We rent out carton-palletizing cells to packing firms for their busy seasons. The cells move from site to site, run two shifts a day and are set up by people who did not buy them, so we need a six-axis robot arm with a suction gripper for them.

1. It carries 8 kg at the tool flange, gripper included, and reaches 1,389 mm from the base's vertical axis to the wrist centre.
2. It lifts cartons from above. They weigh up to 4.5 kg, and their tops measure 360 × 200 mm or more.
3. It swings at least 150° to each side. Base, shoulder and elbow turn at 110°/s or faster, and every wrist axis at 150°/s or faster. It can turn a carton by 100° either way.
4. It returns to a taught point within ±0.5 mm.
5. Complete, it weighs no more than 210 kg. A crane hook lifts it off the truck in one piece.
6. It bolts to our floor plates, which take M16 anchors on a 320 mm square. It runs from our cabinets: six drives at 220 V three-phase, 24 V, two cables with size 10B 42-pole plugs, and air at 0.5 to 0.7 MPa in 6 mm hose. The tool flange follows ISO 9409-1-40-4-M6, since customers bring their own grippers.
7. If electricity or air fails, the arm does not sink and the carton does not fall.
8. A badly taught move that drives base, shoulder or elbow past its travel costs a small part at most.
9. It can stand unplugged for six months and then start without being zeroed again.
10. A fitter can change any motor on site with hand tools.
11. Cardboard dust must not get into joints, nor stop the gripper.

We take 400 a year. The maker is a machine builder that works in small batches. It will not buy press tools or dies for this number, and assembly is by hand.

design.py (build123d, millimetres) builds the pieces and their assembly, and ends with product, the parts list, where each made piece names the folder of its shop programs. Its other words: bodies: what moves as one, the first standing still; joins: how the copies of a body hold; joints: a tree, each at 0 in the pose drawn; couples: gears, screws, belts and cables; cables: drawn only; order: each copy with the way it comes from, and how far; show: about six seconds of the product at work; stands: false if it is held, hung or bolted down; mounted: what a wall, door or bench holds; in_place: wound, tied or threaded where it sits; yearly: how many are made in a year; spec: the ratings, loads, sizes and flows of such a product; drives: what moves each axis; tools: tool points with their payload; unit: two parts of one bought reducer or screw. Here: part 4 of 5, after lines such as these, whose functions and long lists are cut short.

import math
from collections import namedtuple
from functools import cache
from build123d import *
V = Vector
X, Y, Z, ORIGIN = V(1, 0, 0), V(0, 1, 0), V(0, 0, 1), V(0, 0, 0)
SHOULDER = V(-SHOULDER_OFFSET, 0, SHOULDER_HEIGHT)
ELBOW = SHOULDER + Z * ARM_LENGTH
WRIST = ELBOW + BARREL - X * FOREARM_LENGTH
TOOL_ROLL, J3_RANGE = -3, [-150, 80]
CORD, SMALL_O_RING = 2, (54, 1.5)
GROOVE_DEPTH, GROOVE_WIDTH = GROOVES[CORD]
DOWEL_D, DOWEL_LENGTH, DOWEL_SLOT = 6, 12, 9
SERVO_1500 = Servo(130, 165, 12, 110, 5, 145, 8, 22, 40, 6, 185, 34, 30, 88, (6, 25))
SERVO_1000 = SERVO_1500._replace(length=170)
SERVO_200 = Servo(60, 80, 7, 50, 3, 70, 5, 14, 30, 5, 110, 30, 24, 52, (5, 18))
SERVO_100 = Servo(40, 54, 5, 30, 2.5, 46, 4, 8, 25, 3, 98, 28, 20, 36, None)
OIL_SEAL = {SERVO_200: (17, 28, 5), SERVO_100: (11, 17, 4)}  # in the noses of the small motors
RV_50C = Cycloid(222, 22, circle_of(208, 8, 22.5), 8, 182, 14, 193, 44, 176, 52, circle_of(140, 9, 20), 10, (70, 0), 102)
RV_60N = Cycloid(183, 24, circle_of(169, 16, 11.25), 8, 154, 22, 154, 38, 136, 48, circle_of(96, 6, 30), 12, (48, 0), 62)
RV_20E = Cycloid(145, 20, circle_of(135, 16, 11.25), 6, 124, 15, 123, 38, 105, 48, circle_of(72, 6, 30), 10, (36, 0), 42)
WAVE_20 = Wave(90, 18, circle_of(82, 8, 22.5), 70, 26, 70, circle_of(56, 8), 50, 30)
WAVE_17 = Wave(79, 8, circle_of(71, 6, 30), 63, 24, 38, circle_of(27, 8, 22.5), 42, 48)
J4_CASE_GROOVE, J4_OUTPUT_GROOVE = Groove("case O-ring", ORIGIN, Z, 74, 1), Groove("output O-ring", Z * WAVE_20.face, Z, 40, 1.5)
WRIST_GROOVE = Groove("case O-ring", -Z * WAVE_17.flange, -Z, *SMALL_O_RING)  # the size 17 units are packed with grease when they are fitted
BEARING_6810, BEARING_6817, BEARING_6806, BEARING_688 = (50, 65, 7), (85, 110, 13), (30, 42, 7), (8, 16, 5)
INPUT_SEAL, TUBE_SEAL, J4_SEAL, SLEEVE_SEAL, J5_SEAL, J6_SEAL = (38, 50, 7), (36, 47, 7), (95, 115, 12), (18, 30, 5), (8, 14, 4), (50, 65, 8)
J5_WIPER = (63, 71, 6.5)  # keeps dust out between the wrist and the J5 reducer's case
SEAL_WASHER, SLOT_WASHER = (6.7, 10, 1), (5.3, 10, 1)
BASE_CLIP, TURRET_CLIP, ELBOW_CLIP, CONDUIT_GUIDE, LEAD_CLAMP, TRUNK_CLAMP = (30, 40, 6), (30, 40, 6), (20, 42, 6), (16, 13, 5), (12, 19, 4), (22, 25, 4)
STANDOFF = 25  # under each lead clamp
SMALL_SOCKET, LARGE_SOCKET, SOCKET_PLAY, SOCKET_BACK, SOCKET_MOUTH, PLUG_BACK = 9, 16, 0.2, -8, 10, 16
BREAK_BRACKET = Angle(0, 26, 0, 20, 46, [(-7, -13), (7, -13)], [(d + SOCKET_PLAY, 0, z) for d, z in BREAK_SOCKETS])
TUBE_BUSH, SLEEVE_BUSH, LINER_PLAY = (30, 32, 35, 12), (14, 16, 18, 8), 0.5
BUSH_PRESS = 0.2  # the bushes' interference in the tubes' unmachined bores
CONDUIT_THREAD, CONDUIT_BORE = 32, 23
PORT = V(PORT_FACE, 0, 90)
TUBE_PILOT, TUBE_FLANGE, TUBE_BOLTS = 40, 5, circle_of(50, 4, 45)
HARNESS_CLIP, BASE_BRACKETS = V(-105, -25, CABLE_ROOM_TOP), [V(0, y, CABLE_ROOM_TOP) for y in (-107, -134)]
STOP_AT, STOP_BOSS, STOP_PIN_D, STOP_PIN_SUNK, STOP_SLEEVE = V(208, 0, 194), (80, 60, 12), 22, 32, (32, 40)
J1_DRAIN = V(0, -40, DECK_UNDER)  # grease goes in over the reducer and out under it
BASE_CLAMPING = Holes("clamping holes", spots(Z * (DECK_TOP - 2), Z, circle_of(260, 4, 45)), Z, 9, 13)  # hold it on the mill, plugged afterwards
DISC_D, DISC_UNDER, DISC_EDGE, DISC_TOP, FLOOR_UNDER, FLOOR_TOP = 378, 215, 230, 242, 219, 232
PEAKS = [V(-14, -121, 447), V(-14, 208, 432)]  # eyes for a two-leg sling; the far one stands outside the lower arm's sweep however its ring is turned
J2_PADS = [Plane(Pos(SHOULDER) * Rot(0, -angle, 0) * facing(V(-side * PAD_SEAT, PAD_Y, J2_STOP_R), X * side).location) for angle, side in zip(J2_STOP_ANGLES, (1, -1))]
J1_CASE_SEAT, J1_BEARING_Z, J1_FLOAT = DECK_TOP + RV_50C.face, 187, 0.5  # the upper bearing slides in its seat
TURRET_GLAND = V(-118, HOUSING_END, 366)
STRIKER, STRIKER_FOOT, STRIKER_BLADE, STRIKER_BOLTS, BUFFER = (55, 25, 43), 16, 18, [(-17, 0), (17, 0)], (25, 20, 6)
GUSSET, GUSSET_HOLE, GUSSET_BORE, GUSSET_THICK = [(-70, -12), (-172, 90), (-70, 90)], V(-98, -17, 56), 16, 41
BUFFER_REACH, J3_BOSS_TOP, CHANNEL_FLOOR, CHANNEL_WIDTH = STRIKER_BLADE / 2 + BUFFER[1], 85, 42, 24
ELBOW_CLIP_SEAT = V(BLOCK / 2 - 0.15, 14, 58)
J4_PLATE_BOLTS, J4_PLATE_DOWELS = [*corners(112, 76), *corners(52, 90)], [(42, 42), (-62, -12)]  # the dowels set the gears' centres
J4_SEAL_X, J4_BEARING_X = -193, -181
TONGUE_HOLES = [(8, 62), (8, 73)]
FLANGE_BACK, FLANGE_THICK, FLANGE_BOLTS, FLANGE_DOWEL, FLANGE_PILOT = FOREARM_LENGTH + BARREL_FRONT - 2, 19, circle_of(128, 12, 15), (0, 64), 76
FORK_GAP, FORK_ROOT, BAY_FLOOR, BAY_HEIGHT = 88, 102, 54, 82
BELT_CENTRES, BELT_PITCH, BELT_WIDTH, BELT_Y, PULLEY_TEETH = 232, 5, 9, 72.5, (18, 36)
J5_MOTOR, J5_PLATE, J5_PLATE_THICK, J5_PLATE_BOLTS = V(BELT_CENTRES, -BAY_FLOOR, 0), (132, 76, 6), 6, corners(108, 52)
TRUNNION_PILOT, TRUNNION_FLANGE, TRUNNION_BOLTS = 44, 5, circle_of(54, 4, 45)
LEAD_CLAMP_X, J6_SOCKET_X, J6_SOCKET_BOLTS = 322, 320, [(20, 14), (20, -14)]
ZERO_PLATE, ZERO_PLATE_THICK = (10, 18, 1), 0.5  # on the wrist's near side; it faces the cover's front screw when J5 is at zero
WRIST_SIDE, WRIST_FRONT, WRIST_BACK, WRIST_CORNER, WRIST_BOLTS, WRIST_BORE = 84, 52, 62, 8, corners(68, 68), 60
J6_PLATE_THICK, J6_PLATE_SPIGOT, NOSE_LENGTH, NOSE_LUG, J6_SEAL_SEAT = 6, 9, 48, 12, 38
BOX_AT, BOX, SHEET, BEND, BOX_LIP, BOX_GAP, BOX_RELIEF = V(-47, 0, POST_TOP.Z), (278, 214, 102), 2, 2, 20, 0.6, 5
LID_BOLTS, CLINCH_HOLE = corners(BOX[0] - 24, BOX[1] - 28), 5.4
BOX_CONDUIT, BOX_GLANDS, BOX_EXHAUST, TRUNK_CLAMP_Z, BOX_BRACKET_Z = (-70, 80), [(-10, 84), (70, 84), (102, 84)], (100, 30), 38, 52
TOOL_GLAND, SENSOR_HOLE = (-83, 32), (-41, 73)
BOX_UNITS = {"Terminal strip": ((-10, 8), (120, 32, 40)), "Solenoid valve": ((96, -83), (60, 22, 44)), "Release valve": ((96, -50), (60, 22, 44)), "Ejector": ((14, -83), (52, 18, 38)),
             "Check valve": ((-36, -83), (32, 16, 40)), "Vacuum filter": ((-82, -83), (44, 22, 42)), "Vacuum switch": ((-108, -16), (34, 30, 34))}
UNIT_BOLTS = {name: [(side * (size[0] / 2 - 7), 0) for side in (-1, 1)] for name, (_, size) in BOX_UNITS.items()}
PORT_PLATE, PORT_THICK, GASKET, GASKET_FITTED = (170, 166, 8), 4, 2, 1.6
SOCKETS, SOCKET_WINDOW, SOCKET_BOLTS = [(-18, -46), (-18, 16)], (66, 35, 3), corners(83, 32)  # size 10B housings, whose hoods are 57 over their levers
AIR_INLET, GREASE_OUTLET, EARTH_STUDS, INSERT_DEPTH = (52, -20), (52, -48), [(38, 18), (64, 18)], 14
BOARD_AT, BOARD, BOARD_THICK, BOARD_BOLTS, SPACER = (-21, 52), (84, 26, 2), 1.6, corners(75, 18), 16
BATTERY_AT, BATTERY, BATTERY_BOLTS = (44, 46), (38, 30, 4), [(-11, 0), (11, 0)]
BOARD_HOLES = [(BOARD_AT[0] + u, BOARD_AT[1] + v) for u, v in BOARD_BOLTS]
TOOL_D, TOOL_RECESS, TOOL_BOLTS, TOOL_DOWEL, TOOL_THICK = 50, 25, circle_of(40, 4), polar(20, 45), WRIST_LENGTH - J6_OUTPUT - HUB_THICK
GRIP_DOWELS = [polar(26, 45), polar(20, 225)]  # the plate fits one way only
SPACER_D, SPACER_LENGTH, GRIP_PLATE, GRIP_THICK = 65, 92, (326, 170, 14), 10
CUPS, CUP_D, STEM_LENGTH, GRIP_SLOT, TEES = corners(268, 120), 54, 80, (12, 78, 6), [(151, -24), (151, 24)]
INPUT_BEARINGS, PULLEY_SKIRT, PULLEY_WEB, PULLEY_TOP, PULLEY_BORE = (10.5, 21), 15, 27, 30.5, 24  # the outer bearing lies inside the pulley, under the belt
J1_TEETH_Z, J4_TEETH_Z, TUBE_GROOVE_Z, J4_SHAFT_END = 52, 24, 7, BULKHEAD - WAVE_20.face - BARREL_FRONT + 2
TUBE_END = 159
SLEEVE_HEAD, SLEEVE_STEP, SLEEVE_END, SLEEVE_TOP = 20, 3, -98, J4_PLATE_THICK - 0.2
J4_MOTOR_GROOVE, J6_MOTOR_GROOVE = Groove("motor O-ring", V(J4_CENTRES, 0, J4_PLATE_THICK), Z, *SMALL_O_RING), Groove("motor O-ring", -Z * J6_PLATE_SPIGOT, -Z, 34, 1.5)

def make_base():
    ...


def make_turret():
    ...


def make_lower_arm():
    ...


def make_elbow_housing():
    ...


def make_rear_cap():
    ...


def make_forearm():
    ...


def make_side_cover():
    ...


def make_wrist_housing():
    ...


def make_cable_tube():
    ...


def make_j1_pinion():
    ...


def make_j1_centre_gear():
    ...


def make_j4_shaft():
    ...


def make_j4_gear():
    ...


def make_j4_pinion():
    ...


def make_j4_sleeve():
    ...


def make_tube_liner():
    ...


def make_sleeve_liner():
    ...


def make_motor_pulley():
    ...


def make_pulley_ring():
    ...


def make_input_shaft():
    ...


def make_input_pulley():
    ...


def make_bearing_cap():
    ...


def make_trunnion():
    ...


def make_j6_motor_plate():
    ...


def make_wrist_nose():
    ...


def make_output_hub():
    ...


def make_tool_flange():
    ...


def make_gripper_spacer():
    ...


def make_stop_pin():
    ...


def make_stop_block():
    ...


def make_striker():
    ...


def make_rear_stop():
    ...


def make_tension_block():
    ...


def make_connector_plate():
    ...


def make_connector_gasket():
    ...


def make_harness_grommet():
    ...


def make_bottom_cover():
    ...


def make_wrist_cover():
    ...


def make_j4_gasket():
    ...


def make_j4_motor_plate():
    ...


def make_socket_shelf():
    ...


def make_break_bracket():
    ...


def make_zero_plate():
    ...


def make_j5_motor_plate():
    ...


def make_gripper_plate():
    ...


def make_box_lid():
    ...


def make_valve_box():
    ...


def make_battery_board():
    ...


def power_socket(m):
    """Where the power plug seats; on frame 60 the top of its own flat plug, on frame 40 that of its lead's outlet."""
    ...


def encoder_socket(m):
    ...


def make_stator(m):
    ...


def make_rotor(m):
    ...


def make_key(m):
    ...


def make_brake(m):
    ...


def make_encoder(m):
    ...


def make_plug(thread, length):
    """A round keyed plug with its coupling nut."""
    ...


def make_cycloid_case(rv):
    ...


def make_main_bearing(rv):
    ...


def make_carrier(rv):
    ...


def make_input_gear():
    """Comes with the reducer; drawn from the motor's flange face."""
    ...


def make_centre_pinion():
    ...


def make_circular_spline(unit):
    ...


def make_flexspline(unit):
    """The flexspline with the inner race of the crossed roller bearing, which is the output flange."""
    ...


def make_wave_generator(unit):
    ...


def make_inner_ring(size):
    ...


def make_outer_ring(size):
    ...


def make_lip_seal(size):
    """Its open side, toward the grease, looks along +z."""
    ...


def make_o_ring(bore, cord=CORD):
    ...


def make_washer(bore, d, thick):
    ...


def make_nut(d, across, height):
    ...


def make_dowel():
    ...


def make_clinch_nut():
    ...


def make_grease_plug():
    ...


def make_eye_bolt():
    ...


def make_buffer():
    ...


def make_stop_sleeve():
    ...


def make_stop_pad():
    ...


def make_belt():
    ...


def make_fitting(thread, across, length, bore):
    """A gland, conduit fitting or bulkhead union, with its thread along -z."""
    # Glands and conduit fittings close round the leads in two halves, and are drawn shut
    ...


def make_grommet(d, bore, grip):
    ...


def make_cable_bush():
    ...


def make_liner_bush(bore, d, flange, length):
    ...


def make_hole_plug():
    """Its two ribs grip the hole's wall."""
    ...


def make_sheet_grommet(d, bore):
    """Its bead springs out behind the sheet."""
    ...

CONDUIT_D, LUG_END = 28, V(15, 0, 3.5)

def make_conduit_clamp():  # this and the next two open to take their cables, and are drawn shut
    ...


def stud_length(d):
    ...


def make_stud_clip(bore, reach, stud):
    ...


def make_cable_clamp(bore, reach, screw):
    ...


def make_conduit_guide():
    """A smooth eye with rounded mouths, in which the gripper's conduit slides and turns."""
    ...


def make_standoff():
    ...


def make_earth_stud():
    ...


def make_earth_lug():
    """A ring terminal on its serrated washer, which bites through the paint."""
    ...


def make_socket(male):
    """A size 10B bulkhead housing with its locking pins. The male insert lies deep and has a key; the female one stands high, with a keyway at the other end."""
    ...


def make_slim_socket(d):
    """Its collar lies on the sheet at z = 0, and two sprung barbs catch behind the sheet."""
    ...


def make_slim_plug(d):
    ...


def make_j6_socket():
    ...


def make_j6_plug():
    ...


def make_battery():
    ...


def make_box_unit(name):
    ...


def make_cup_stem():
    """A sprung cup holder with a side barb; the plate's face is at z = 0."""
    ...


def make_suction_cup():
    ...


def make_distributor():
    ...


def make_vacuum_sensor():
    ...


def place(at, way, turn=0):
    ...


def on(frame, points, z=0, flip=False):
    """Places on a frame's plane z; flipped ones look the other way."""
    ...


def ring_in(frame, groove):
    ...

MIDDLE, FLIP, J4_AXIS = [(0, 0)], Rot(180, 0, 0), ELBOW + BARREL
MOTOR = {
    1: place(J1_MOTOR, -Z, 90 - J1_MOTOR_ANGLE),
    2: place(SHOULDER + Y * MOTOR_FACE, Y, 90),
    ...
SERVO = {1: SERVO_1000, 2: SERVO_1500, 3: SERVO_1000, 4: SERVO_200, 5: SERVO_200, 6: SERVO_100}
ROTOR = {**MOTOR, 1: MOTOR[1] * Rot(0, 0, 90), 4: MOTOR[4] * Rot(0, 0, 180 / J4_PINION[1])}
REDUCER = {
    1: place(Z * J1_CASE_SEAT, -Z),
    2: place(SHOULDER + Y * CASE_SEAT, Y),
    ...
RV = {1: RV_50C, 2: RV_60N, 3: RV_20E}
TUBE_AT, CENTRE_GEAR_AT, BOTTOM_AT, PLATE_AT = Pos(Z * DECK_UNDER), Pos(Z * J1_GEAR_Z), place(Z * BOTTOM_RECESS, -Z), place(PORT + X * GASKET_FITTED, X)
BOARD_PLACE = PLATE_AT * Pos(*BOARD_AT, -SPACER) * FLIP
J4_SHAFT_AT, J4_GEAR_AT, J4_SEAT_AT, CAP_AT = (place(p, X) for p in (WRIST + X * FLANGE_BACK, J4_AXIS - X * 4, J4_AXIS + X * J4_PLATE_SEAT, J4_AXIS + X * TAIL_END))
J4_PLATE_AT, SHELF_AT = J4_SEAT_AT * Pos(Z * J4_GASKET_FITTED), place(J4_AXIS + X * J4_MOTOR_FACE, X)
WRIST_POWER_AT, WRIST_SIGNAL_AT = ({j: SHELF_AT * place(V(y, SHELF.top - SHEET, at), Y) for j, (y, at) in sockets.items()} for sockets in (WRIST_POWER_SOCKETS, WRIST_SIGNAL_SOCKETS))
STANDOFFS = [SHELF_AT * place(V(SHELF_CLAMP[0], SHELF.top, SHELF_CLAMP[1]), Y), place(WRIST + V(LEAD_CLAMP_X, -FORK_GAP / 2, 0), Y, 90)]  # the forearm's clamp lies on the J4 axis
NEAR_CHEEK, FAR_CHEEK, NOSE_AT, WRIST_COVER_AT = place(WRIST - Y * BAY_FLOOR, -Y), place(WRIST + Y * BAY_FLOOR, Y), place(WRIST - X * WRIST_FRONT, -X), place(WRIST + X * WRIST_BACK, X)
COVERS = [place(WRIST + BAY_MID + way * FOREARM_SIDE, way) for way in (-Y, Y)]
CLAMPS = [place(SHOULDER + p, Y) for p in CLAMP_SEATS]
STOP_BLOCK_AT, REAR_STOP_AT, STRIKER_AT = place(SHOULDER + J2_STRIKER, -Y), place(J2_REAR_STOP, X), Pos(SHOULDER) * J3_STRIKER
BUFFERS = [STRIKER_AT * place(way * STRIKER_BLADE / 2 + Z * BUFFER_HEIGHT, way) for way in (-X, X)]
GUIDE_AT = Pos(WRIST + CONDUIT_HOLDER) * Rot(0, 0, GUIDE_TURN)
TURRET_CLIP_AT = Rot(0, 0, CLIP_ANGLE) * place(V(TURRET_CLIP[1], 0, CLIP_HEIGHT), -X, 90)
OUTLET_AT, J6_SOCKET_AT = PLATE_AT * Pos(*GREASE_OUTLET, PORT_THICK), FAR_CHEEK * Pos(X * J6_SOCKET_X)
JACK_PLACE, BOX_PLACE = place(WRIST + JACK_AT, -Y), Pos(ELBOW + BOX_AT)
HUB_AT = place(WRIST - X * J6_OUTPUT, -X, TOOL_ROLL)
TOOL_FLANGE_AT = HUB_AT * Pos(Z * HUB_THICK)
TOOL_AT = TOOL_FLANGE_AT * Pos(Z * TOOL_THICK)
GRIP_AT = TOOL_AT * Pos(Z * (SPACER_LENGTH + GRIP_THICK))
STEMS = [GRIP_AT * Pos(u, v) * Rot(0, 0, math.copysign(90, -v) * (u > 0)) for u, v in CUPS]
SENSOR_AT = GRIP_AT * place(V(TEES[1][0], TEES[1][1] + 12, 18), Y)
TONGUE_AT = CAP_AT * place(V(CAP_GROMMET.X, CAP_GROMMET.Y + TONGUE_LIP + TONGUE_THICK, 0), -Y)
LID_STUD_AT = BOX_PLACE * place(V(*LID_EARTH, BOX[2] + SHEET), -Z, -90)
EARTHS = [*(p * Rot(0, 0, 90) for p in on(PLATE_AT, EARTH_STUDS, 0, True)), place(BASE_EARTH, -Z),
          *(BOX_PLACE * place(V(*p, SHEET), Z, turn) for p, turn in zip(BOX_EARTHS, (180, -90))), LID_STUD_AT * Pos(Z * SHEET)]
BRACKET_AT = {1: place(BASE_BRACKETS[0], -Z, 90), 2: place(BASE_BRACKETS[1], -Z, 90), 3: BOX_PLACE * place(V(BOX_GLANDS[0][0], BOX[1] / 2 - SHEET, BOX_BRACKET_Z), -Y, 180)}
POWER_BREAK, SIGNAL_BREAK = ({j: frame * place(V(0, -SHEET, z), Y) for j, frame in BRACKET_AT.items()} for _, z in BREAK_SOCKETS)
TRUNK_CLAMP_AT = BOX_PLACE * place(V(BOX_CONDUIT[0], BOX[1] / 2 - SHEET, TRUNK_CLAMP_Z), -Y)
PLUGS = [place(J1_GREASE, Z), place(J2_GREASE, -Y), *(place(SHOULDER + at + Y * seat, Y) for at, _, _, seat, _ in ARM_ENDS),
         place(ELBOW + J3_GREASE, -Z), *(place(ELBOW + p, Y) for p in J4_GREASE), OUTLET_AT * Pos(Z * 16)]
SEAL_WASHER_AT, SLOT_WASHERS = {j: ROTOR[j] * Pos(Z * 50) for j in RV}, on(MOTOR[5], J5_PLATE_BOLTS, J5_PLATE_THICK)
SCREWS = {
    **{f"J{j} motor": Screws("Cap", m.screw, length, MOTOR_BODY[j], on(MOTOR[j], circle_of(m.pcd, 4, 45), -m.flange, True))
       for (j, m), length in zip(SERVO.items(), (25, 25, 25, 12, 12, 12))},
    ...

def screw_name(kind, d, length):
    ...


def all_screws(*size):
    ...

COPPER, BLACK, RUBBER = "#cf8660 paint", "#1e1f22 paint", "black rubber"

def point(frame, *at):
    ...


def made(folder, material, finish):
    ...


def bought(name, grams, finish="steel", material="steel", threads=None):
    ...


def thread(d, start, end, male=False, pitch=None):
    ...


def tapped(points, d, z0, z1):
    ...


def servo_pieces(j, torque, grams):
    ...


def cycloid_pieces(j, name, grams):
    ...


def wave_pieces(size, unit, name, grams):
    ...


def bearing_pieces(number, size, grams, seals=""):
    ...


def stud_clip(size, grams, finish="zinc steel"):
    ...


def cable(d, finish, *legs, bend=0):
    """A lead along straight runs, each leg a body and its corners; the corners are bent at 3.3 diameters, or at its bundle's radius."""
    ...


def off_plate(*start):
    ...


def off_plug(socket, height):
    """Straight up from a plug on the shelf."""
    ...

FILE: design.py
def through_j4(d, finish, socket, y, z, leaves, *in_forearm_points):
    """From its plug back through the shelf's clamp, round a free bend on to the J4 axis, and along that to the forearm's clamp."""
    lane, clamp = V(0, y, z), point(STANDOFFS[0], Z * (STANDOFF + LEAD_CLAMP[1])) - J4_AXIS
    across = V(0, clamp.Y, clamp.Z).normalized()
    held, crest = clamp + lane - across * 2 * lane.dot(across), J4_LOOP_END - lane.dot(across)
    return cable(d, finish, ("elbow", *off_plug(socket, J4_AXIS.Z + held.Z), J4_AXIS + held - X * 9, in_barrel(crest, held.Y, held.Z), in_barrel(crest, y, z), in_barrel(-84, y, z)),
                 ("forearm", in_forearm(380, y, z), in_forearm(leaves, y, z), *in_forearm_points))


def through_j5(d, finish, z, end):
    """One of the J6 motor's own leads; it lies loose along the far bay, which takes up the twist."""
    x, y = J6_SOCKET_X - 26, BAY_FLOOR + 7
    return cable(d, finish, ("forearm", *(in_forearm(*p, z) for p in ((x, y), (x - 20, y), (200, 78), (-4, 76), (-4, 56)))), ("wrist", in_forearm(-4, 24, z), end))


def in_box(x, y, z):
    return point(BOX_PLACE, x, y, z)


def in_barrel(x, y, z):
    return J4_AXIS + V(x, y, z)


def in_forearm(x, y, z):
    return WRIST + V(x, y, z)


def on_gripper(x, y, z):
    return point(GRIP_AT, x, y, z)


def power_end(j):
    return point(MOTOR[j], power_socket(SERVO[j]) + X * (24 if j < 4 else -4))


def encoder_end(j):
    return point(MOTOR[j], encoder_socket(SERVO[j]) + X * (20 if j < 4 else -4))


POWER, SIGNAL, EARTH, AIR = RUBBER, "dark grey rubber", "green plastic", "blue plastic"
POLES = PORT_THICK - INSERT_DEPTH  # the back of the base sockets
# The lines that go up the arm, each screened and sheathed by itself: where it starts behind the connector plate, and its lanes
Lead = namedtuple("Lead", "d finish start in_tube in_conduit")
TRUNK = {
    "J3 power": Lead(7.5, POWER, off_plate(-10, -46, POLES), (0, 10.5), (6, 3.5)),
    "J3 encoder": Lead(5, SIGNAL, off_plate(-8, 8, POLES), (-2.5, 4.5), (6.5, -4)),
    "wrist power": Lead(TONGUE_HOLES[0][0], POWER, off_plate(-24, -46, POLES), (-9.5, -2.5), (0, -6.5)),
    "wrist encoders": Lead(TONGUE_HOLES[1][0], SIGNAL, off_plate(-18, 8, POLES), (-8.5, 6.5), (-1.5, 6.5)),
    "valves and sensors": Lead(4, SIGNAL, off_plate(-28, 8, POLES), (-2, -4.5), (-6, -6)),
    "air": Lead(6, AIR, off_plate(*AIR_INLET, PORT_THICK - 10), (1.5, 0.5), (-7.5, 2.5)),
    "earth": Lead(3.5, EARTH, (point(EARTHS[1], LUG_END), point(EARTHS[1], LUG_END + X * 26)), (4, -3), (-8.5, -2.5)),
}
BUNDLE_BEND, J4_LOOP_END, J4_LANE, DRAIN_LEVEL = 26, 142, 2.5, 17.5
J3_FORK = ELBOW + V(60, -66, 73)  # where the J3 leads leave their sleeve
TOOL_CONDUIT_END = V(-1005, 155, 1404)
J1_RATIO, RV_RATIO, WAVE_RATIO = 32.54, 121, 50

if __name__ == "__main__":
    stator, rotor, brake, encoder = ({m: make(m) for m in set(SERVO.values())} for make in (make_stator, make_rotor, make_brake, make_encoder))
    main_bearing = {j: make_main_bearing(rv) for j, rv in RV.items()}
    inner, outer = ({size: make(size) for size in (BEARING_6810, BEARING_6817, BEARING_6806, BEARING_688)} for make in (make_inner_ring, make_outer_ring))
    spline, flexspline, generator = make_circular_spline(WAVE_17), make_flexspline(WAVE_17), make_wave_generator(WAVE_17)
    large_key, small_key, input_gear, input_seal, motor_o_ring = make_key(SERVO_1500), make_key(SERVO_200), make_input_gear(), make_lip_seal(INPUT_SEAL), make_o_ring(114)
    power_plug, encoder_plug, dowel, grease_plug, stop_pad, clamp = make_plug(23, 24), make_plug(17, 20), make_dowel(), make_grease_plug(), make_stop_pad(), make_conduit_clamp()
    cover, eye_bolt, spacer, clinch_nut = make_side_cover(), make_eye_bolt(), make_nut(3, 5.5, SPACER), make_clinch_nut()
    bulkhead_nut, lead_clamp, standoff, small_nut = make_nut(12, 17, 4), make_cable_clamp(*LEAD_CLAMP), make_standoff(), make_nut(4, 7, 3.2)
    (small_socket, large_socket), (small_plug, large_plug) = ([make(d) for d in (SMALL_SOCKET, LARGE_SOCKET)] for make in (make_slim_socket, make_slim_plug))
    break_bracket, buffer, tube_bush, sleeve_bush = make_break_bracket(), make_buffer(), make_liner_bush(*TUBE_BUSH), make_liner_bush(*SLEEVE_BUSH)
    seal_washer, slot_washer = make_washer(*SEAL_WASHER), make_washer(*SLOT_WASHER)
    oil_seal = {m: make_lip_seal(size) for m, size in OIL_SEAL.items()}
    in_nose = {m: Pos(Z * (m.spigot - size[2])) for m, size in OIL_SEAL.items()}
    conduit_fitting, gland, gland_nut = make_fitting(CONDUIT_THREAD, 36, 26, CONDUIT_BORE), make_fitting(20, 24, 24, 14), make_nut(20, 24, 4)

    stem, stem_nut, cup, distributor = make_cup_stem(), make_nut(10, 16, 5), make_suction_cup(), make_distributor()
    earth_lug, hole_plug, gusset_grommet = make_earth_lug(), make_hole_plug(), make_grommet(GUSSET_BORE, 13, 6)
    centre_bearings = [REDUCER[1] * Pos(-Z * RV_50C.back), Pos(Z * J1_BEARING_Z)]
    input_bearings = [NEAR_CHEEK * Pos(Z * z) for z in INPUT_BEARINGS]
    tool_gland_at = BOX_PLACE * place(V(-BOX[0] / 2, *TOOL_GLAND), -X)
    gland_places = [*on(BOX_PLACE, BOX_GLANDS, 0, True), tool_gland_at]
    dowels = [*(REDUCER[j] * Pos(*rv.dowel, rv.face) for j, rv in RV.items()), J4_SHAFT_AT * Pos(*FLANGE_DOWEL), TOOL_AT * Pos(*TOOL_DOWEL), TOOL_FLANGE_AT * Pos(*TOOL_DOWEL, -2.5),
              *on(J4_SEAT_AT, J4_PLATE_DOWELS), *on(GRIP_AT, GRIP_DOWELS, -GRIP_THICK)]
    in_groove = Pos(Z * (CORD / 2 - GROOVE_DEPTH))
    assembly = Compound(children=[
        Location() * make_base(),  # Base-1
        Location() * make_turret(),  # Turret-1
        Pos(SHOULDER) * make_lower_arm(),  # Lower arm-1
        Pos(ELBOW) * make_elbow_housing(),  # Elbow housing-1
        CAP_AT * make_rear_cap(),  # Rear cap-1
        Pos(WRIST) * make_forearm(),  # Forearm-1
        *[p * cover for p in COVERS],  # Side cover
        Pos(WRIST) * make_wrist_housing(),  # Wrist housing-1
        NOSE_AT * make_wrist_nose(),  # Wrist nose-1
        place(WRIST - V(WRIST_FRONT + 2 + ZERO_PLATE[0] / 2, WRIST_SIDE / 2, 0), -Y) * make_zero_plate(),  # Zero plate-1
        WRIST_COVER_AT * make_wrist_cover(),  # Wrist cover-1
        HUB_AT * make_output_hub(),  # Output hub-1
        TOOL_FLANGE_AT * make_tool_flange(),  # Tool flange-1

        BOTTOM_AT * make_bottom_cover(),  # Bottom cover-1
        Pos(STOP_AT) * make_stop_pin(),  # Stop pin-1
        Pos(STOP_AT) * make_stop_sleeve(),  # Stop sleeve-1
        place(PORT, X) * make_connector_gasket(),  # Connector gasket-1
        PLATE_AT * make_connector_plate(),  # Connector plate-1
        PLATE_AT * Pos(*SOCKETS[0], PORT_THICK) * make_socket(male=True),  # Base socket-1
        PLATE_AT * Pos(*SOCKETS[1], PORT_THICK) * make_socket(male=False),  # Signal socket-1
        PLATE_AT * Pos(*AIR_INLET, PORT_THICK) * make_fitting(12, 17, 16, 6),  # Air inlet-1
        PLATE_AT * Pos(*AIR_INLET) * FLIP * make_nut(12, 17, 4),  # Air inlet nut-1
        place(J1_DRAIN, -Z) * make_fitting(14, 17, 16, 8),  # Drain fitting-1
        OUTLET_AT * make_fitting(12, 17, 16, 8),  # Grease outlet-1
        *[p * bulkhead_nut for p in (PLATE_AT * Pos(*GREASE_OUTLET) * FLIP, BOX_PLACE * Pos(*BOX_EXHAUST, SHEET))],  # Bulkhead nut
        *[p * spacer for p in on(PLATE_AT, BOARD_HOLES, 0, True)],  # Board spacer
        BOARD_PLACE * make_battery_board(),  # Battery board-1
        PLATE_AT * Pos(*BATTERY_AT) * make_battery(),  # Battery pack-1
        place(HARNESS_CLIP, -Z, 90) * make_stud_clip(*BASE_CLIP),  # Harness clip-1
        TURRET_CLIP_AT * make_stud_clip(*TURRET_CLIP),  # Turret clip-1
        place(ELBOW + ELBOW_CLIP_SEAT, X) * make_stud_clip(*ELBOW_CLIP),  # Elbow clip-1
        *[p * break_bracket for p in BRACKET_AT.values()],  # Break bracket
        *[p * large_socket for p in POWER_BREAK.values()],  # Motor lead socket
        *[p * large_plug for p in POWER_BREAK.values()],  # Motor lead plug
        *[p * small_socket for p in SIGNAL_BREAK.values()],  # Encoder lead socket
        *[p * small_plug for p in SIGNAL_BREAK.values()],  # Encoder lead plug
        *[p * earth_lug for p in EARTHS],  # Earth lug
        *[Pos(p) * hole_plug for p in BASE_CLAMPING.spots],  # Hole plug
        TUBE_AT * make_cable_tube(),  # Cable tube-1
        *[TUBE_AT * p * tube_bush for p in (place(-Z * TUBE_FLANGE, -Z), Pos(Z * TUBE_END))],  # Tube bush
        TUBE_AT * Pos(Z * (TUBE_BUSH[3] - TUBE_FLANGE)) * make_tube_liner(),  # Tube liner-1
        TUBE_AT * Pos(Z * TUBE_GROOVE_Z) * make_o_ring(TUBE_PILOT - 2 * GROOVE_DEPTH),  # Tube O-ring-1
        place(Z * FLOOR_TOP, -Z) * make_lip_seal(TUBE_SEAL),  # Tube seal-1

        *[MOTOR[j] * stator[SERVO_1000] for j in (1, 3)],  # Servo 1 kW stator
        *[ROTOR[j] * rotor[SERVO_1000] for j in (1, 3)],  # Servo 1 kW rotor
        *[MOTOR[j] * brake[SERVO_1000] for j in (1, 3)],  # Servo 1 kW brake
        *[MOTOR[j] * encoder[SERVO_1000] for j in (1, 3)],  # Servo 1 kW encoder
        MOTOR[2] * stator[SERVO_1500],  # Servo 1500 W stator-1
        ROTOR[2] * rotor[SERVO_1500],  # Servo 1500 W rotor-1
        MOTOR[2] * brake[SERVO_1500],  # Servo 1500 W brake-1
        MOTOR[2] * encoder[SERVO_1500],  # Servo 1500 W encoder-1
        *[MOTOR[j] * stator[SERVO_200] for j in (4, 5)],  # Servo 200 W stator
        *[ROTOR[j] * rotor[SERVO_200] for j in (4, 5)],  # Servo 200 W rotor
        *[MOTOR[j] * brake[SERVO_200] for j in (4, 5)],  # Servo 200 W brake
        *[MOTOR[j] * encoder[SERVO_200] for j in (4, 5)],  # Servo 200 W encoder
        *[MOTOR[j] * in_nose[SERVO_200] * oil_seal[SERVO_200] for j in (4, 5)],  # Servo 200 W oil seal
        MOTOR[6] * stator[SERVO_100],  # Servo 100 W stator-1
        ROTOR[6] * rotor[SERVO_100],  # Servo 100 W rotor-1
        MOTOR[6] * brake[SERVO_100],  # Servo 100 W brake-1
        MOTOR[6] * encoder[SERVO_100],  # Servo 100 W encoder-1
        MOTOR[6] * in_nose[SERVO_100] * oil_seal[SERVO_100],  # Servo 100 W oil seal-1
        *[MOTOR[j] * place(power_socket(SERVO[j]), X) * power_plug for j in RV],  # Power plug
        *[MOTOR[j] * place(encoder_socket(SERVO[j]), X) * encoder_plug for j in RV],  # Encoder plug
        *[ROTOR[j] * large_key for j in RV],  # Key 6x6x25
        *[ROTOR[j] * small_key for j in (4, 5)],  # Key 5x5x18
        *[MOTOR[j] * in_groove * motor_o_ring for j in RV],  # Motor O-ring
        *[MOTOR[j] * Pos(Z * (SERVO[j].spigot + 1)) * input_seal for j in RV],  # Input seal
        *[p * seal_washer for p in SEAL_WASHER_AT.values()],  # Seal washer

        ROTOR[1] * make_j1_pinion(),  # J1 pinion-1
        CENTRE_GEAR_AT * make_j1_centre_gear(),  # J1 centre gear-1
        *[p * inner[BEARING_6810] for p in centre_bearings],  # Bearing 6810 inner ring
        *[p * outer[BEARING_6810] for p in centre_bearings],  # Bearing 6810 outer ring
        REDUCER[1] * make_centre_pinion(),  # J1 input gear-1
        REDUCER[1] * make_cycloid_case(RV_50C),  # J1 reducer case-1
        *[REDUCER[1] * Pos(Z * z) * main_bearing[1] for z in (-10, 16)],  # J1 main bearing
        REDUCER[1] * make_carrier(RV_50C),  # J1 reducer carrier-1
        REDUCER[1] * Pos(-Z * 6) * make_o_ring(RV_50C.spigot - 2 * GROOVE_DEPTH),  # J1 case O-ring-1
        REDUCER[1] * Pos(Z * RV_50C.face) * in_groove * make_o_ring(RV_50C.seal - CORD),  # J1 carrier O-ring-1
        ROTOR[2] * input_gear,  # J2 input gear-1
        REDUCER[2] * make_cycloid_case(RV_60N),  # J2 reducer case-1
        *[REDUCER[2] * Pos(Z * z) * main_bearing[2] for z in (-10, 16)],  # J2 main bearing
        REDUCER[2] * make_carrier(RV_60N),  # J2 reducer carrier-1
        REDUCER[2] * Pos(-Z * 6) * make_o_ring(RV_60N.spigot - 2 * GROOVE_DEPTH),  # J2 case O-ring-1
        REDUCER[2] * Pos(Z * RV_60N.face) * in_groove * make_o_ring(RV_60N.seal - CORD),  # J2 carrier O-ring-1
        ROTOR[3] * input_gear,  # J3 input gear-1
        REDUCER[3] * make_cycloid_case(RV_20E),  # J3 reducer case-1
        *[REDUCER[3] * Pos(Z * z) * main_bearing[3] for z in (-10, 16)],  # J3 main bearing
        REDUCER[3] * make_carrier(RV_20E),  # J3 reducer carrier-1
        REDUCER[3] * Pos(-Z * 6) * make_o_ring(RV_20E.spigot - 2 * GROOVE_DEPTH),  # J3 case O-ring-1
        REDUCER[3] * Pos(Z * RV_20E.face) * in_groove * make_o_ring(RV_20E.seal - CORD),  # J3 carrier O-ring-1
        *[p * Pos(-Z * DOWEL_LENGTH / 2) * dowel for p in dowels],  # Dowel
        *[p * grease_plug for p in PLUGS],  # Grease plug
        *[Pos(p) * eye_bolt for p in PEAKS],  # Eye bolt
        STOP_BLOCK_AT * make_stop_block(),  # Stop block-1
        REAR_STOP_AT * make_rear_stop(),  # Rear stop-1
        *[seat.location * stop_pad for seat in J2_PADS],  # Stop pad
        STRIKER_AT * make_striker(),  # Striker-1
        *[p * buffer for p in BUFFERS],  # Stop buffer
        *[p * clamp for p in CLAMPS],  # Conduit clamp
        *[p * conduit_fitting for p in (place(TURRET_GLAND, Y), BOX_PLACE * Pos(*BOX_CONDUIT) * FLIP)],  # Conduit fitting

        J4_PLATE_AT * make_j4_motor_plate(),  # J4 motor plate-1
        J4_SEAT_AT * make_j4_gasket(),  # J4 gasket-1
        ring_in(J4_PLATE_AT, J4_MOTOR_GROOVE),  # J4 motor O-ring-1
        ring_in(REDUCER[4], J4_CASE_GROOVE),  # J4 case O-ring-1
        ring_in(REDUCER[4], J4_OUTPUT_GROOVE),  # J4 output O-ring-1
        J4_SHAFT_AT * Pos(Z * (J4_SHAFT_END - SLEEVE_SEAL[2])) * make_lip_seal(SLEEVE_SEAL),  # Sleeve seal-1
        SHELF_AT * make_socket_shelf(),  # Socket shelf-1
        *[p * small_socket for p in WRIST_POWER_AT.values()],  # Wrist power socket
        *[p * small_plug for p in WRIST_POWER_AT.values()],  # Wrist power plug
        *[p * small_socket for p in WRIST_SIGNAL_AT.values()],  # Wrist signal socket
        *[p * small_plug for p in WRIST_SIGNAL_AT.values()],  # Wrist signal plug
        *[p * standoff for p in STANDOFFS],  # Clamp standoff
        *[p * Pos(Z * STANDOFF) * lead_clamp for p in STANDOFFS],  # Lead clamp
        J4_PLATE_AT * make_j4_sleeve(),  # J4 sleeve-1
        *[J4_PLATE_AT * p * sleeve_bush for p in (place(Z * SLEEVE_END, -Z), Pos(Z * SLEEVE_TOP))],  # Sleeve bush
        J4_PLATE_AT * Pos(Z * (SLEEVE_END + SLEEVE_BUSH[3])) * make_sleeve_liner(),  # Sleeve liner-1
        ROTOR[4] * make_j4_pinion(),  # J4 pinion-1
        J4_GEAR_AT * make_j4_gear(),  # J4 gear-1
        REDUCER[4] * make_circular_spline(WAVE_20),  # Circular spline 20-1
        REDUCER[4] * make_flexspline(WAVE_20),  # Flexspline 20-1
        REDUCER[4] * make_wave_generator(WAVE_20),  # Wave generator 20-1
        J4_SHAFT_AT * make_j4_shaft(),  # J4 shaft-1
        place(J4_AXIS + X * J4_BEARING_X, X) * inner[BEARING_6817],  # Bearing 6817 inner ring-1
        place(J4_AXIS + X * J4_BEARING_X, X) * outer[BEARING_6817],  # Bearing 6817 outer ring-1
        place(J4_AXIS + X * J4_SEAL_X, X) * make_lip_seal(J4_SEAL),  # J4 seal-1
        TONGUE_AT * make_harness_grommet(),  # Harness grommet-1
        *[place(ELBOW + GUSSET_HOLE + Y * y, way) * gusset_grommet for y, way in ((0, -Y), (CHANNEL_FLOOR - GUSSET_HOLE.Y, Y))],  # Gusset grommet

        MOTOR[5] * Pos(Z * J5_PLATE_THICK) * FLIP * make_j5_motor_plate(),  # J5 motor plate-1
        *[p * slot_washer for p in SLOT_WASHERS],  # Slot washer
        JACK_PLACE * make_tension_block(),  # Tension block-1
        ROTOR[5] * make_motor_pulley(),  # Motor pulley-1
        ROTOR[5] * make_pulley_ring(),  # Pulley ring-1
        NEAR_CHEEK * make_input_shaft(),  # Input shaft-1
        NEAR_CHEEK * make_input_pulley(),  # Input pulley-1
        place(WRIST - Y * BELT_Y, -Y) * make_belt(),  # Timing belt-1
        NEAR_CHEEK * make_bearing_cap(),  # Bearing cap-1
        NEAR_CHEEK * Pos(Z * (INPUT_BEARINGS[1] - 1)) * FLIP * make_lip_seal(J5_SEAL),  # J5 seal-1
        *[p * inner[BEARING_688] for p in input_bearings],  # Bearing 688 inner ring
        *[p * outer[BEARING_688] for p in input_bearings],  # Bearing 688 outer ring
        *[REDUCER[j] * spline for j in (5, 6)],  # Circular spline 17
        *[p * flexspline for p in (REDUCER[5], REDUCER[6] * Rot(0, 0, TOOL_ROLL))],  # Flexspline 17
        *[REDUCER[j] * generator for j in (5, 6)],  # Wave generator 17
        *[ring_in(REDUCER[j], WRIST_GROOVE) for j in (5, 6)],  # Wrist O-ring
        FAR_CHEEK * make_trunnion(),  # Trunnion-1
        FAR_CHEEK * Pos(Z * TRUNNION_FLANGE) * make_cable_bush(),  # Cable bush-1
        J6_SOCKET_AT * make_j6_socket(),  # J6 socket-1
        J6_SOCKET_AT * make_j6_plug(),  # J6 plug-1
        GUIDE_AT * make_conduit_guide(),  # Conduit holder-1
        place(WRIST + Y * WRIST_SIDE / 2, -Y) * inner[BEARING_6806],  # Bearing 6806 inner ring-1
        place(WRIST + Y * WRIST_SIDE / 2, -Y) * outer[BEARING_6806],  # Bearing 6806 outer ring-1
        NOSE_AT * make_j6_motor_plate(),  # J6 motor plate-1
        ring_in(NOSE_AT, J6_MOTOR_GROOVE),  # J6 motor O-ring-1
        NOSE_AT * Pos(Z * (J6_SEAL_SEAT + J6_SEAL[2])) * FLIP * make_lip_seal(J6_SEAL),  # J6 seal-1
        place(WRIST - Y * (WRIST_SIDE / 2 - J5_WIPER[2]), -Y) * make_lip_seal(J5_WIPER),  # J5 wiper-1

        BOX_PLACE * make_valve_box(),  # Valve box-1
        BOX_PLACE * Pos(Z * BOX[2]) * make_box_lid(),  # Box lid-1
        *[p * clinch_nut for p in on(BOX_PLACE, LID_BOLTS, BOX[2] - SHEET, True)],  # Clinch nut
        BOX_PLACE * Pos(*BOX_CONDUIT, SHEET) * make_nut(CONDUIT_THREAD, 36, 4),  # Conduit nut-1
        TRUNK_CLAMP_AT * make_cable_clamp(*TRUNK_CLAMP),  # Cable clamp-1
        *[p * Pos(Z * 2) * small_nut for p in EARTHS[3:]],  # Earth nut
        LID_STUD_AT * make_earth_stud(),  # Earth stud-1
        *[p * small_nut for p in on(BRACKET_AT[3], BREAK_BRACKET.bolts, SHEET)],  # Bracket nut
        *[p * gland for p in gland_places],  # Gland
        *[p * Pos(-Z * SHEET) * FLIP * gland_nut for p in gland_places],  # Gland nut
        BOX_PLACE * place(V(-BOX[0] / 2, *SENSOR_HOLE), -X) * make_sheet_grommet(8, 4),  # Box grommet-1
        BOX_PLACE * Pos(*BOX_UNITS["Terminal strip"][0], SHEET) * make_box_unit("Terminal strip"),  # Terminal strip-1
        BOX_PLACE * Pos(*BOX_UNITS["Solenoid valve"][0], SHEET) * make_box_unit("Solenoid valve"),  # Solenoid valve-1
        BOX_PLACE * Pos(*BOX_UNITS["Ejector"][0], SHEET) * make_box_unit("Ejector"),  # Ejector-1
        BOX_PLACE * Pos(*BOX_UNITS["Release valve"][0], SHEET) * make_box_unit("Release valve"),  # Release valve-1
        BOX_PLACE * Pos(*BOX_UNITS["Check valve"][0], SHEET) * make_box_unit("Check valve"),  # Check valve-1
        BOX_PLACE * Pos(*BOX_EXHAUST) * FLIP * make_fitting(12, 17, 20, 8),  # Silencer-1
        BOX_PLACE * Pos(*BOX_UNITS["Vacuum filter"][0], SHEET) * make_box_unit("Vacuum filter"),  # Vacuum filter-1
        BOX_PLACE * Pos(*BOX_UNITS["Vacuum switch"][0], SHEET) * make_box_unit("Vacuum switch"),  # Vacuum switch-1

        TOOL_AT * make_gripper_spacer(),  # Gripper spacer-1
        GRIP_AT * Pos(-Z * GRIP_THICK) * make_gripper_plate(),  # Gripper plate-1
        *[p * stem for p in STEMS],  # Cup stem
        *[p * stem_nut for p in on(GRIP_AT, CUPS, -GRIP_THICK, True)],  # Stem nut
        *[p * Pos(Z * STEM_LENGTH) * cup for p in STEMS],  # Suction cup
        *[p * distributor for p in on(GRIP_AT, TEES)],  # Distributor
        SENSOR_AT * make_vacuum_sensor(),  # Vacuum sensor-1

        *all_screws("Button", 3, 10),  # Button screw M3x10
        *all_screws("Button", 4, 6),  # Button screw M4x6
        *all_screws("Button", 4, 8),  # Button screw M4x8
        *all_screws("Button", 4, 10),  # Button screw M4x10
        *all_screws("Cap", 3, 8),  # Cap screw M3x8
        *all_screws("Cap", 3, 12),  # Cap screw M3x12
        *all_screws("Cap", 4, 10),  # Cap screw M4x10
        *all_screws("Cap", 4, 12),  # Cap screw M4x12
        *all_screws("Cap", 4, 16),  # Cap screw M4x16
        *all_screws("Cap", 4, 20),  # Cap screw M4x20
        *all_screws("Cap", 4, 25),  # Cap screw M4x25
        *all_screws("Cap", 5, 12),  # Cap screw M5x12
        *all_screws("Cap", 5, 16),  # Cap screw M5x16
        *all_screws("Cap", 5, 20),  # Cap screw M5x20
        *all_screws("Cap", 6, 12),  # Cap screw M6x12
        *all_screws("Cap", 6, 20),  # Cap screw M6x20
        *all_screws("Cap", 6, 30),  # Cap screw M6x30
        *all_screws("Cap", 6, 35),  # Cap screw M6x35
        *all_screws("Cap", 6, 110),  # Cap screw M6x110
        *all_screws("Cap", 8, 20),  # Cap screw M8x20
        *all_screws("Cap", 8, 25),  # Cap screw M8x25
        *all_screws("Cap", 8, 35),  # Cap screw M8x35
        *all_screws("Cap", 8, 40),  # Cap screw M8x40
        *all_screws("Cap", 10, 30),  # Cap screw M10x30
        *all_screws("Cap", 10, 35),  # Cap screw M10x35
        *all_screws("Cap", 10, 60),  # Cap screw M10x60
        *all_screws("Cap", 10, 65),  # Cap screw M10x65
        *all_screws("Cap", 12, 40),  # Cap screw M12x40
        *all_screws("Set", 4, 5),  # Set screw M4x5
        *all_screws("Set", 6, 16),  # Set screw M6x16
    ])

product = {
    "name": "Six-axis handling arm, 8 kg, 1389 mm, with suction gripper",
    "yearly": 400,
    "pieces": {
        "Base": made("base", "cast iron", "#2b2d31 paint"),
        "Turret": made("turret", "ductile iron", COPPER),
        "Lower arm": made("lower_arm", "ductile iron", COPPER),
        "Elbow housing": made("elbow_housing", "aluminium A356", COPPER),
        "Rear cap": made("rear_cap", "aluminium A356", COPPER),
        "Forearm": made("forearm", "aluminium A356", COPPER),
        "Side cover": made("side_cover", "aluminium A356", COPPER),
        "Wrist housing": made("wrist_housing", "aluminium A356", COPPER),
        "Wrist nose": made("wrist_nose", "aluminium 6061-T6", BLACK),
        "Wrist cover": made("wrist_cover", "aluminium 5052-H32", COPPER),
        "Tool flange": made("tool_flange", "steel C45", "blackened steel"),
        "Output hub": made("output_hub", "steel C45", "blackened steel"),
        "Bottom cover": made("bottom_cover", "steel DC01", "zinc steel"),
        "Stop block": made("stop_block", "steel C45", COPPER),
        "Striker": made("striker", "steel C45", COPPER),
        "Rear stop": made("rear_stop", "steel C45", COPPER),
        "Stop pin": made("stop_pin", "mild steel S235", "blackened steel"),
        "Connector gasket": made("connector_gasket", "rubber NBR", RUBBER),
        "Connector plate": made("connector_plate", "steel DC01", BLACK),
        "Battery board": made("battery_board", "FR4", "green plastic"),
        "Cable tube": made("cable_tube", "steel C45", "blackened steel"),
        "J1 pinion": made("j1_pinion", "case-hardening steel 16MnCr5", "steel"),
        "J1 centre gear": made("j1_centre_gear", "case-hardening steel 16MnCr5", "steel"),
        "J4 motor plate": made("j4_motor_plate", "mild steel S235", "blackened steel"),
        "J4 gasket": made("j4_gasket", "rubber NBR", RUBBER),
        "J4 sleeve": made("j4_sleeve", "steel C45", "blackened steel"),
        "Harness grommet": made("harness_grommet", "rubber NBR", RUBBER),
        "Socket shelf": made("socket_shelf", "steel DC01", "zinc steel"),
        "Break bracket": made("break_bracket", "steel DC01", "zinc steel"),
        "Tube liner": made("tube_liner", "PTFE", "white plastic"),
        "Sleeve liner": made("sleeve_liner", "PTFE", "white plastic"),
        "Zero plate": made("zero_plate", "aluminium 5052-H32", "aluminium"),
        "J4 pinion": made("j4_pinion", "case-hardening steel 16MnCr5", "steel"),
        "J4 gear": made("j4_gear", "case-hardening steel 16MnCr5", "steel"),
        "J4 shaft": made("j4_shaft", "ductile iron", "blackened steel"),
        "J5 motor plate": made("j5_motor_plate", "mild steel S235", "blackened steel"),
        "Tension block": made("tension_block", "steel C45", "blackened steel"),
        "Motor pulley": made("motor_pulley", "aluminium 6061-T6", "aluminium"),
        "Pulley ring": made("pulley_ring", "aluminium 6061-T6", "aluminium"),
        "Input shaft": made("input_shaft", "steel C45", "blackened steel"),
        "Input pulley": made("input_pulley", "aluminium 6061-T6", "aluminium"),
        "Bearing cap": made("bearing_cap", "aluminium 6061-T6", "aluminium"),
        "Trunnion": made("trunnion", "steel C45", "blackened steel"),
        "J6 motor plate": made("j6_motor_plate", "aluminium 6061-T6", "aluminium"),
        "Valve box": made("valve_box", "steel DC01", COPPER),
        "Box lid": made("box_lid", "steel DC01", COPPER),
        "Gripper spacer": made("gripper_spacer", "aluminium 6061-T6", "aluminium"),
        "Gripper plate": made("gripper_plate", "aluminium 6061-T6", "aluminium"),
        **servo_pieces(1, 4, 7400),
        **servo_pieces(2, 6, 8800),
        **servo_pieces(4, 0.64, 1300),
        **servo_pieces(6, 0.32, 700),
        **cycloid_pieces(1, "hollow cycloidal reducer of the RV-50C class, 32.54:1", 14600),
        **cycloid_pieces(2, "cycloidal reducer of the RV-60N class, 121:1", 8900),
        **cycloid_pieces(3, "cycloidal reducer of the RV-20E class, 121:1", 4700),
        **wave_pieces(20, WAVE_20, "hollow strain wave reducer size 20, 50:1, with crossed rollers", 1380),
        **wave_pieces(17, WAVE_17, "strain wave reducer size 17, 50:1, with crossed rollers", 680),
        **bearing_pieces(6810, BEARING_6810, 52),
        **bearing_pieces(6817, BEARING_6817, 270, "-2RS"),  # sealed on both sides and greased for life: its room is dry
        **bearing_pieces(6806, BEARING_6806, 26, "-2RS"),
        **bearing_pieces(688, BEARING_688, 4, "-2RS"),
        **{name: bought("radial lip seal {}x{}x{}".format(*size), grams, RUBBER, "rubber FKM")
           for name, size, grams in (("Input seal", INPUT_SEAL, 12), ("Tube seal", TUBE_SEAL, 9), ("J4 seal", J4_SEAL, 60), ("Sleeve seal", SLEEVE_SEAL, 5), ("J5 seal", J5_SEAL, 1), ("J6 seal", J6_SEAL, 16))},
        "J5 wiper": bought("rod wiper {}x{}x{}".format(*J5_WIPER), 4, RUBBER, "rubber NBR"),
        "Motor O-ring": {"bought": "ORING 114x2"},
        "Tube O-ring": {"bought": f"ORING {TUBE_PILOT - 2 * GROOVE_DEPTH:g}x2"},
        **{f"J{j} case O-ring": {"bought": f"ORING {rv.spigot - 2 * GROOVE_DEPTH:g}x2"} for j, rv in RV.items()},
        **{f"J{j} carrier O-ring": {"bought": f"ORING {rv.seal - CORD}x2"} for j, rv in RV.items()},

        **{f"{name} O-ring": {"bought": f"ORING {groove.bore}x{groove.cord}"} for name, groove in (
            ("J4 case", J4_CASE_GROOVE), ("J4 output", J4_OUTPUT_GROOVE), ("J4 motor", J4_MOTOR_GROOVE), ("Wrist", WRIST_GROOVE), ("J6 motor", J6_MOTOR_GROOVE))},
        "Seal washer": bought("bonded seal washer M6, {}x{}x{}, steel with an NBR lip".format(*SEAL_WASHER), 0.4, "zinc steel"),
        "Slot washer": {"bought": "ISO7089 M5"},
        "Key 6x6x25": bought("parallel key DIN 6885 A 6x6x25", 7),
        "Key 5x5x18": bought("parallel key DIN 6885 A 5x5x18", 3),
        "Dowel": {"bought": "ISO2338 6x12"},
        "Timing belt": bought("timing belt HTD 600-5M-9", 22, RUBBER, "rubber CR"),
        "Grease plug": bought("sealing screw plug M8", 5, COPPER, threads=[thread(8, ORIGIN, -Z * 8, True)]),
        "Eye bolt": bought("eye bolt DIN 580 M12", 180, "zinc steel", threads=[thread(12, ORIGIN, -Z * 20.5, True)]),
        "Stop buffer": bought("stop buffer 25x20, polyurethane 95 Shore A on a steel plate with an M6 stud", 20, COPPER, "TPU", [thread(BUFFER[2], ORIGIN, -Z * stud_length(BUFFER[2]), True)]),
        "Stop pad": bought("stop pad 40x30x25, polyurethane 95 Shore A on a 4 mm steel back", 65, COPPER, "TPU"),
        "Stop sleeve": bought("polyurethane bush 22x32x40, 90 Shore A", 20, RUBBER, "TPU"),
        "Conduit clamp": bought("conduit holder for 28 mm conduit", 14, "black plastic", "PA6"),
        "Harness clip": stud_clip(BASE_CLIP, 30),
        "Turret clip": stud_clip(TURRET_CLIP, 30),
        "Elbow clip": stud_clip(ELBOW_CLIP, 25, BLACK),
        "Conduit holder": bought("gliding conduit eye 16 mm on an M5 stud", 6, "black plastic", "PA6", [thread(CONDUIT_GUIDE[2], ORIGIN, -Z * stud_length(CONDUIT_GUIDE[2]), True)]),
        "Conduit fitting": bought("divisible conduit fitting M32x1.5 for 28 mm divisible conduit", 26, "black plastic", "PA6", [thread(CONDUIT_THREAD, ORIGIN, -Z * 10, True)]),
        "Conduit nut": bought("lock nut M32x1.5", 12, "nickel", "brass", tapped(MIDDLE, CONDUIT_THREAD, 0, 4)),
        "Gland": bought("split cable gland M20x1.5", 34, COPPER, "brass", [thread(20, ORIGIN, -Z * 10, True)]),
        "Gland nut": bought("lock nut M20x1.5", 6, "nickel", "brass", tapped(MIDDLE, 20, 0, 4)),
        "Cable clamp": bought("rubber-lined cable clamp 22 mm with an M4 boss", 12, "zinc steel", threads=tapped(MIDDLE, 4, 0, 7.5)),
        "Lead clamp": bought("rubber-lined cable clamp 12 mm with an M4 boss", 9, "zinc steel", threads=tapped(MIDDLE, 4, 0, 7.5)),
        "Cable bush": bought("flanged plastic bush 20x24x26", 4, "white plastic", "PA6"),
        "Tube bush": bought(f"flanged plastic bush 30x32x14, {BUSH_PRESS} oversize", 2.5, "white plastic", "PA6"),
        "Sleeve bush": bought(f"flanged plastic bush 14x16x10, {BUSH_PRESS} oversize", 0.8, "white plastic", "PA6"),
        "Clamp standoff": bought("hexagon spacer M4x25, male and female", 10, "zinc steel", threads=[*tapped(MIDDLE, 4, 0, 10), thread(4, Z * STANDOFF, Z * (STANDOFF + 6), True)]),
        "Earth lug": bought("crimp ring terminal M4 with serrated washer", 1.5, "nickel", "copper"),
        "Earth nut": {"bought": "ISO4032 M4"},
        "Earth stud": {"bought": "STUD M4x10"},
        "Bracket nut": {"bought": "ISO4032 M4"},
        "Hole plug": bought("ribbed blanking plug for a 9 mm hole", 0.8, RUBBER, "rubber NBR"),
        "Gusset grommet": bought("slit push-in grommet for a 16 mm hole", 2, RUBBER, "rubber NBR"),
        "Box grommet": bought("push-in grommet for an 8 mm hole", 0.6, RUBBER, "rubber NBR"),
        "Power plug": bought("keyed M23 servo plug, 7 poles, 30 A 630 V", 60, BLACK, "zinc", [thread(23, ORIGIN, Z * 13, pitch=1)]),
        "Encoder plug": bought("keyed M17 encoder plug, 8 poles", 30, BLACK, "zinc", [thread(17, ORIGIN, Z * 9, pitch=1)]),
        **{f"{name} {half}": bought(f"slim keyed latching connector pair, {rating}, snap-in", grams, finish, "PBT") for half in ("socket", "plug") for name, rating, grams, finish in (
            ("Wrist power", "6 poles 5 A 250 V and a screen pole, plug 7 x 18", 1, "black plastic"),
            ("Wrist signal", "6 signal poles and a screen pole, plug 7 x 18", 1, "white plastic"),
            ("Motor lead", "6 poles 13 A 600 V and a screen pole, plug 14 x 18", 4, "black plastic"),
            ("Encoder lead", "6 signal poles and a screen pole, plug 7 x 18", 1, "white plastic"))},
        **{name: bought("keyed latching connector pair, 6 poles 5 A 250 V and 6 screened signal poles", grams, "black plastic", "PBT") for name, grams in (("J6 socket", 12), ("J6 plug", 6))},
        "Base socket": bought("heavy-duty connector, size 10B bulkhead housing with a male 42-pole insert, 250 V 10 A, and earth contacts", 190, "grey paint", "aluminium"),
        "Signal socket": bought("heavy-duty connector, size 10B bulkhead housing with a coded female 42-pole insert", 190, "grey paint", "aluminium"),
        "Air inlet": bought("push-in bulkhead union, 6 mm, M12x1", 22, "nickel", "brass", [thread(12, ORIGIN, -Z * 10, True, 1)]),
        "Air inlet nut": bought("lock nut M12x1", 4, "nickel", "brass", [thread(12, ORIGIN, Z * 4, pitch=1)]),
        "Drain fitting": bought("hose fitting, 8 mm, M14x1.5", 20, "nickel", "brass", [thread(14, ORIGIN, -Z * 10, True)]),
        "Grease outlet": bought("bulkhead hose fitting, 8 mm, M12x1, with an M8 port", 22, "nickel", "brass", [thread(12, ORIGIN, -Z * 10, True, 1), thread(8, Z * 16, Z * 6)]),
        "Silencer": bought("bulkhead silencer, 8 mm push-in, M12x1", 20, "nickel", "brass", [thread(12, ORIGIN, -Z * 10, True, 1)]),
        "Bulkhead nut": bought("bulkhead lock nut M12x1", 4, "nickel", "brass", [thread(12, ORIGIN, Z * 4, pitch=1)]),
        "Board spacer": bought(f"hexagon spacer M3x{SPACER}, tapped through", 2.7, "brass", "brass", tapped(MIDDLE, 3, 0, SPACER)),
        "Battery pack": bought("encoder back-up battery 3.6 V 5.2 Ah, primary cells in a fused holder", 60, "black plastic", "ABS", tapped(BATTERY_BOLTS, 3, 0, -7)),
        **{name: bought(sold_as, grams, finish, material, tapped(UNIT_BOLTS[name], 4, 0, 9)) for name, sold_as, grams, finish, material in (
            ("Terminal strip", "terminal strip, 14 poles, 24 V 6 A", 120, "grey plastic", "PA6"),
            ("Solenoid valve", "3/2 solenoid valve 24 V 2.5 W, normally open", 160, "aluminium", "aluminium"),
            ("Release valve", "2/2 solenoid valve 24 V 2.5 W, normally closed, with a throttle and a through supply port", 160, "aluminium", "aluminium"),
            ("Check valve", "vacuum non-return valve, 6 mm ports and a blow-off port", 40, "aluminium", "aluminium"),
            ("Ejector", "vacuum ejector, 1.3 mm nozzle, with an 8 mm exhaust port", 90, "black plastic", "aluminium"),
            ("Vacuum filter", "vacuum filter, 6 mm ports and a gauge port", 50, "white plastic", "PC"),
            ("Vacuum switch", "vacuum switch 24 V PNP", 50, "black plastic", "ABS"))},
        "Clinch nut": {"bought": "CLINCH M4"},
        "Cup stem": bought("sprung suction cup holder M10 with side barb", 60, threads=[thread(10, ORIGIN, -Z * 18, True), thread(6, Z * STEM_LENGTH, Z * (STEM_LENGTH + 6), True)]),
        "Stem nut": {"bought": "ISO4035 M10"},
        "Suction cup": bought("bellows suction cup 54 mm with M6 insert", 24, RUBBER, "rubber NBR", tapped(MIDDLE, 6, 0, 9)),
        "Distributor": bought("push-in distributor, 6 mm, on an M5 stud", 14, "dark grey plastic", "PBT", [thread(5, ORIGIN, -Z * 7, True)]),
        "Vacuum sensor": bought("vacuum sensor 24 V with a 6 mm plug-in stem", 5, "dark grey plastic", "PBT"),
        **{screw_name(*s[:3]): {"bought": f"{dict(Cap='ISO4762', Button='ISO7380', Set='ISO4026')[s.kind]} M{s.d}x{s.length}"} for s in SCREWS.values()},
        **{screw_name(*s[:3]): {"bought": f"ISO4762 M{s.d}x{s.length}", "finish": COPPER} for s in (SCREWS["forearm"], SCREWS["striker"])},
    },
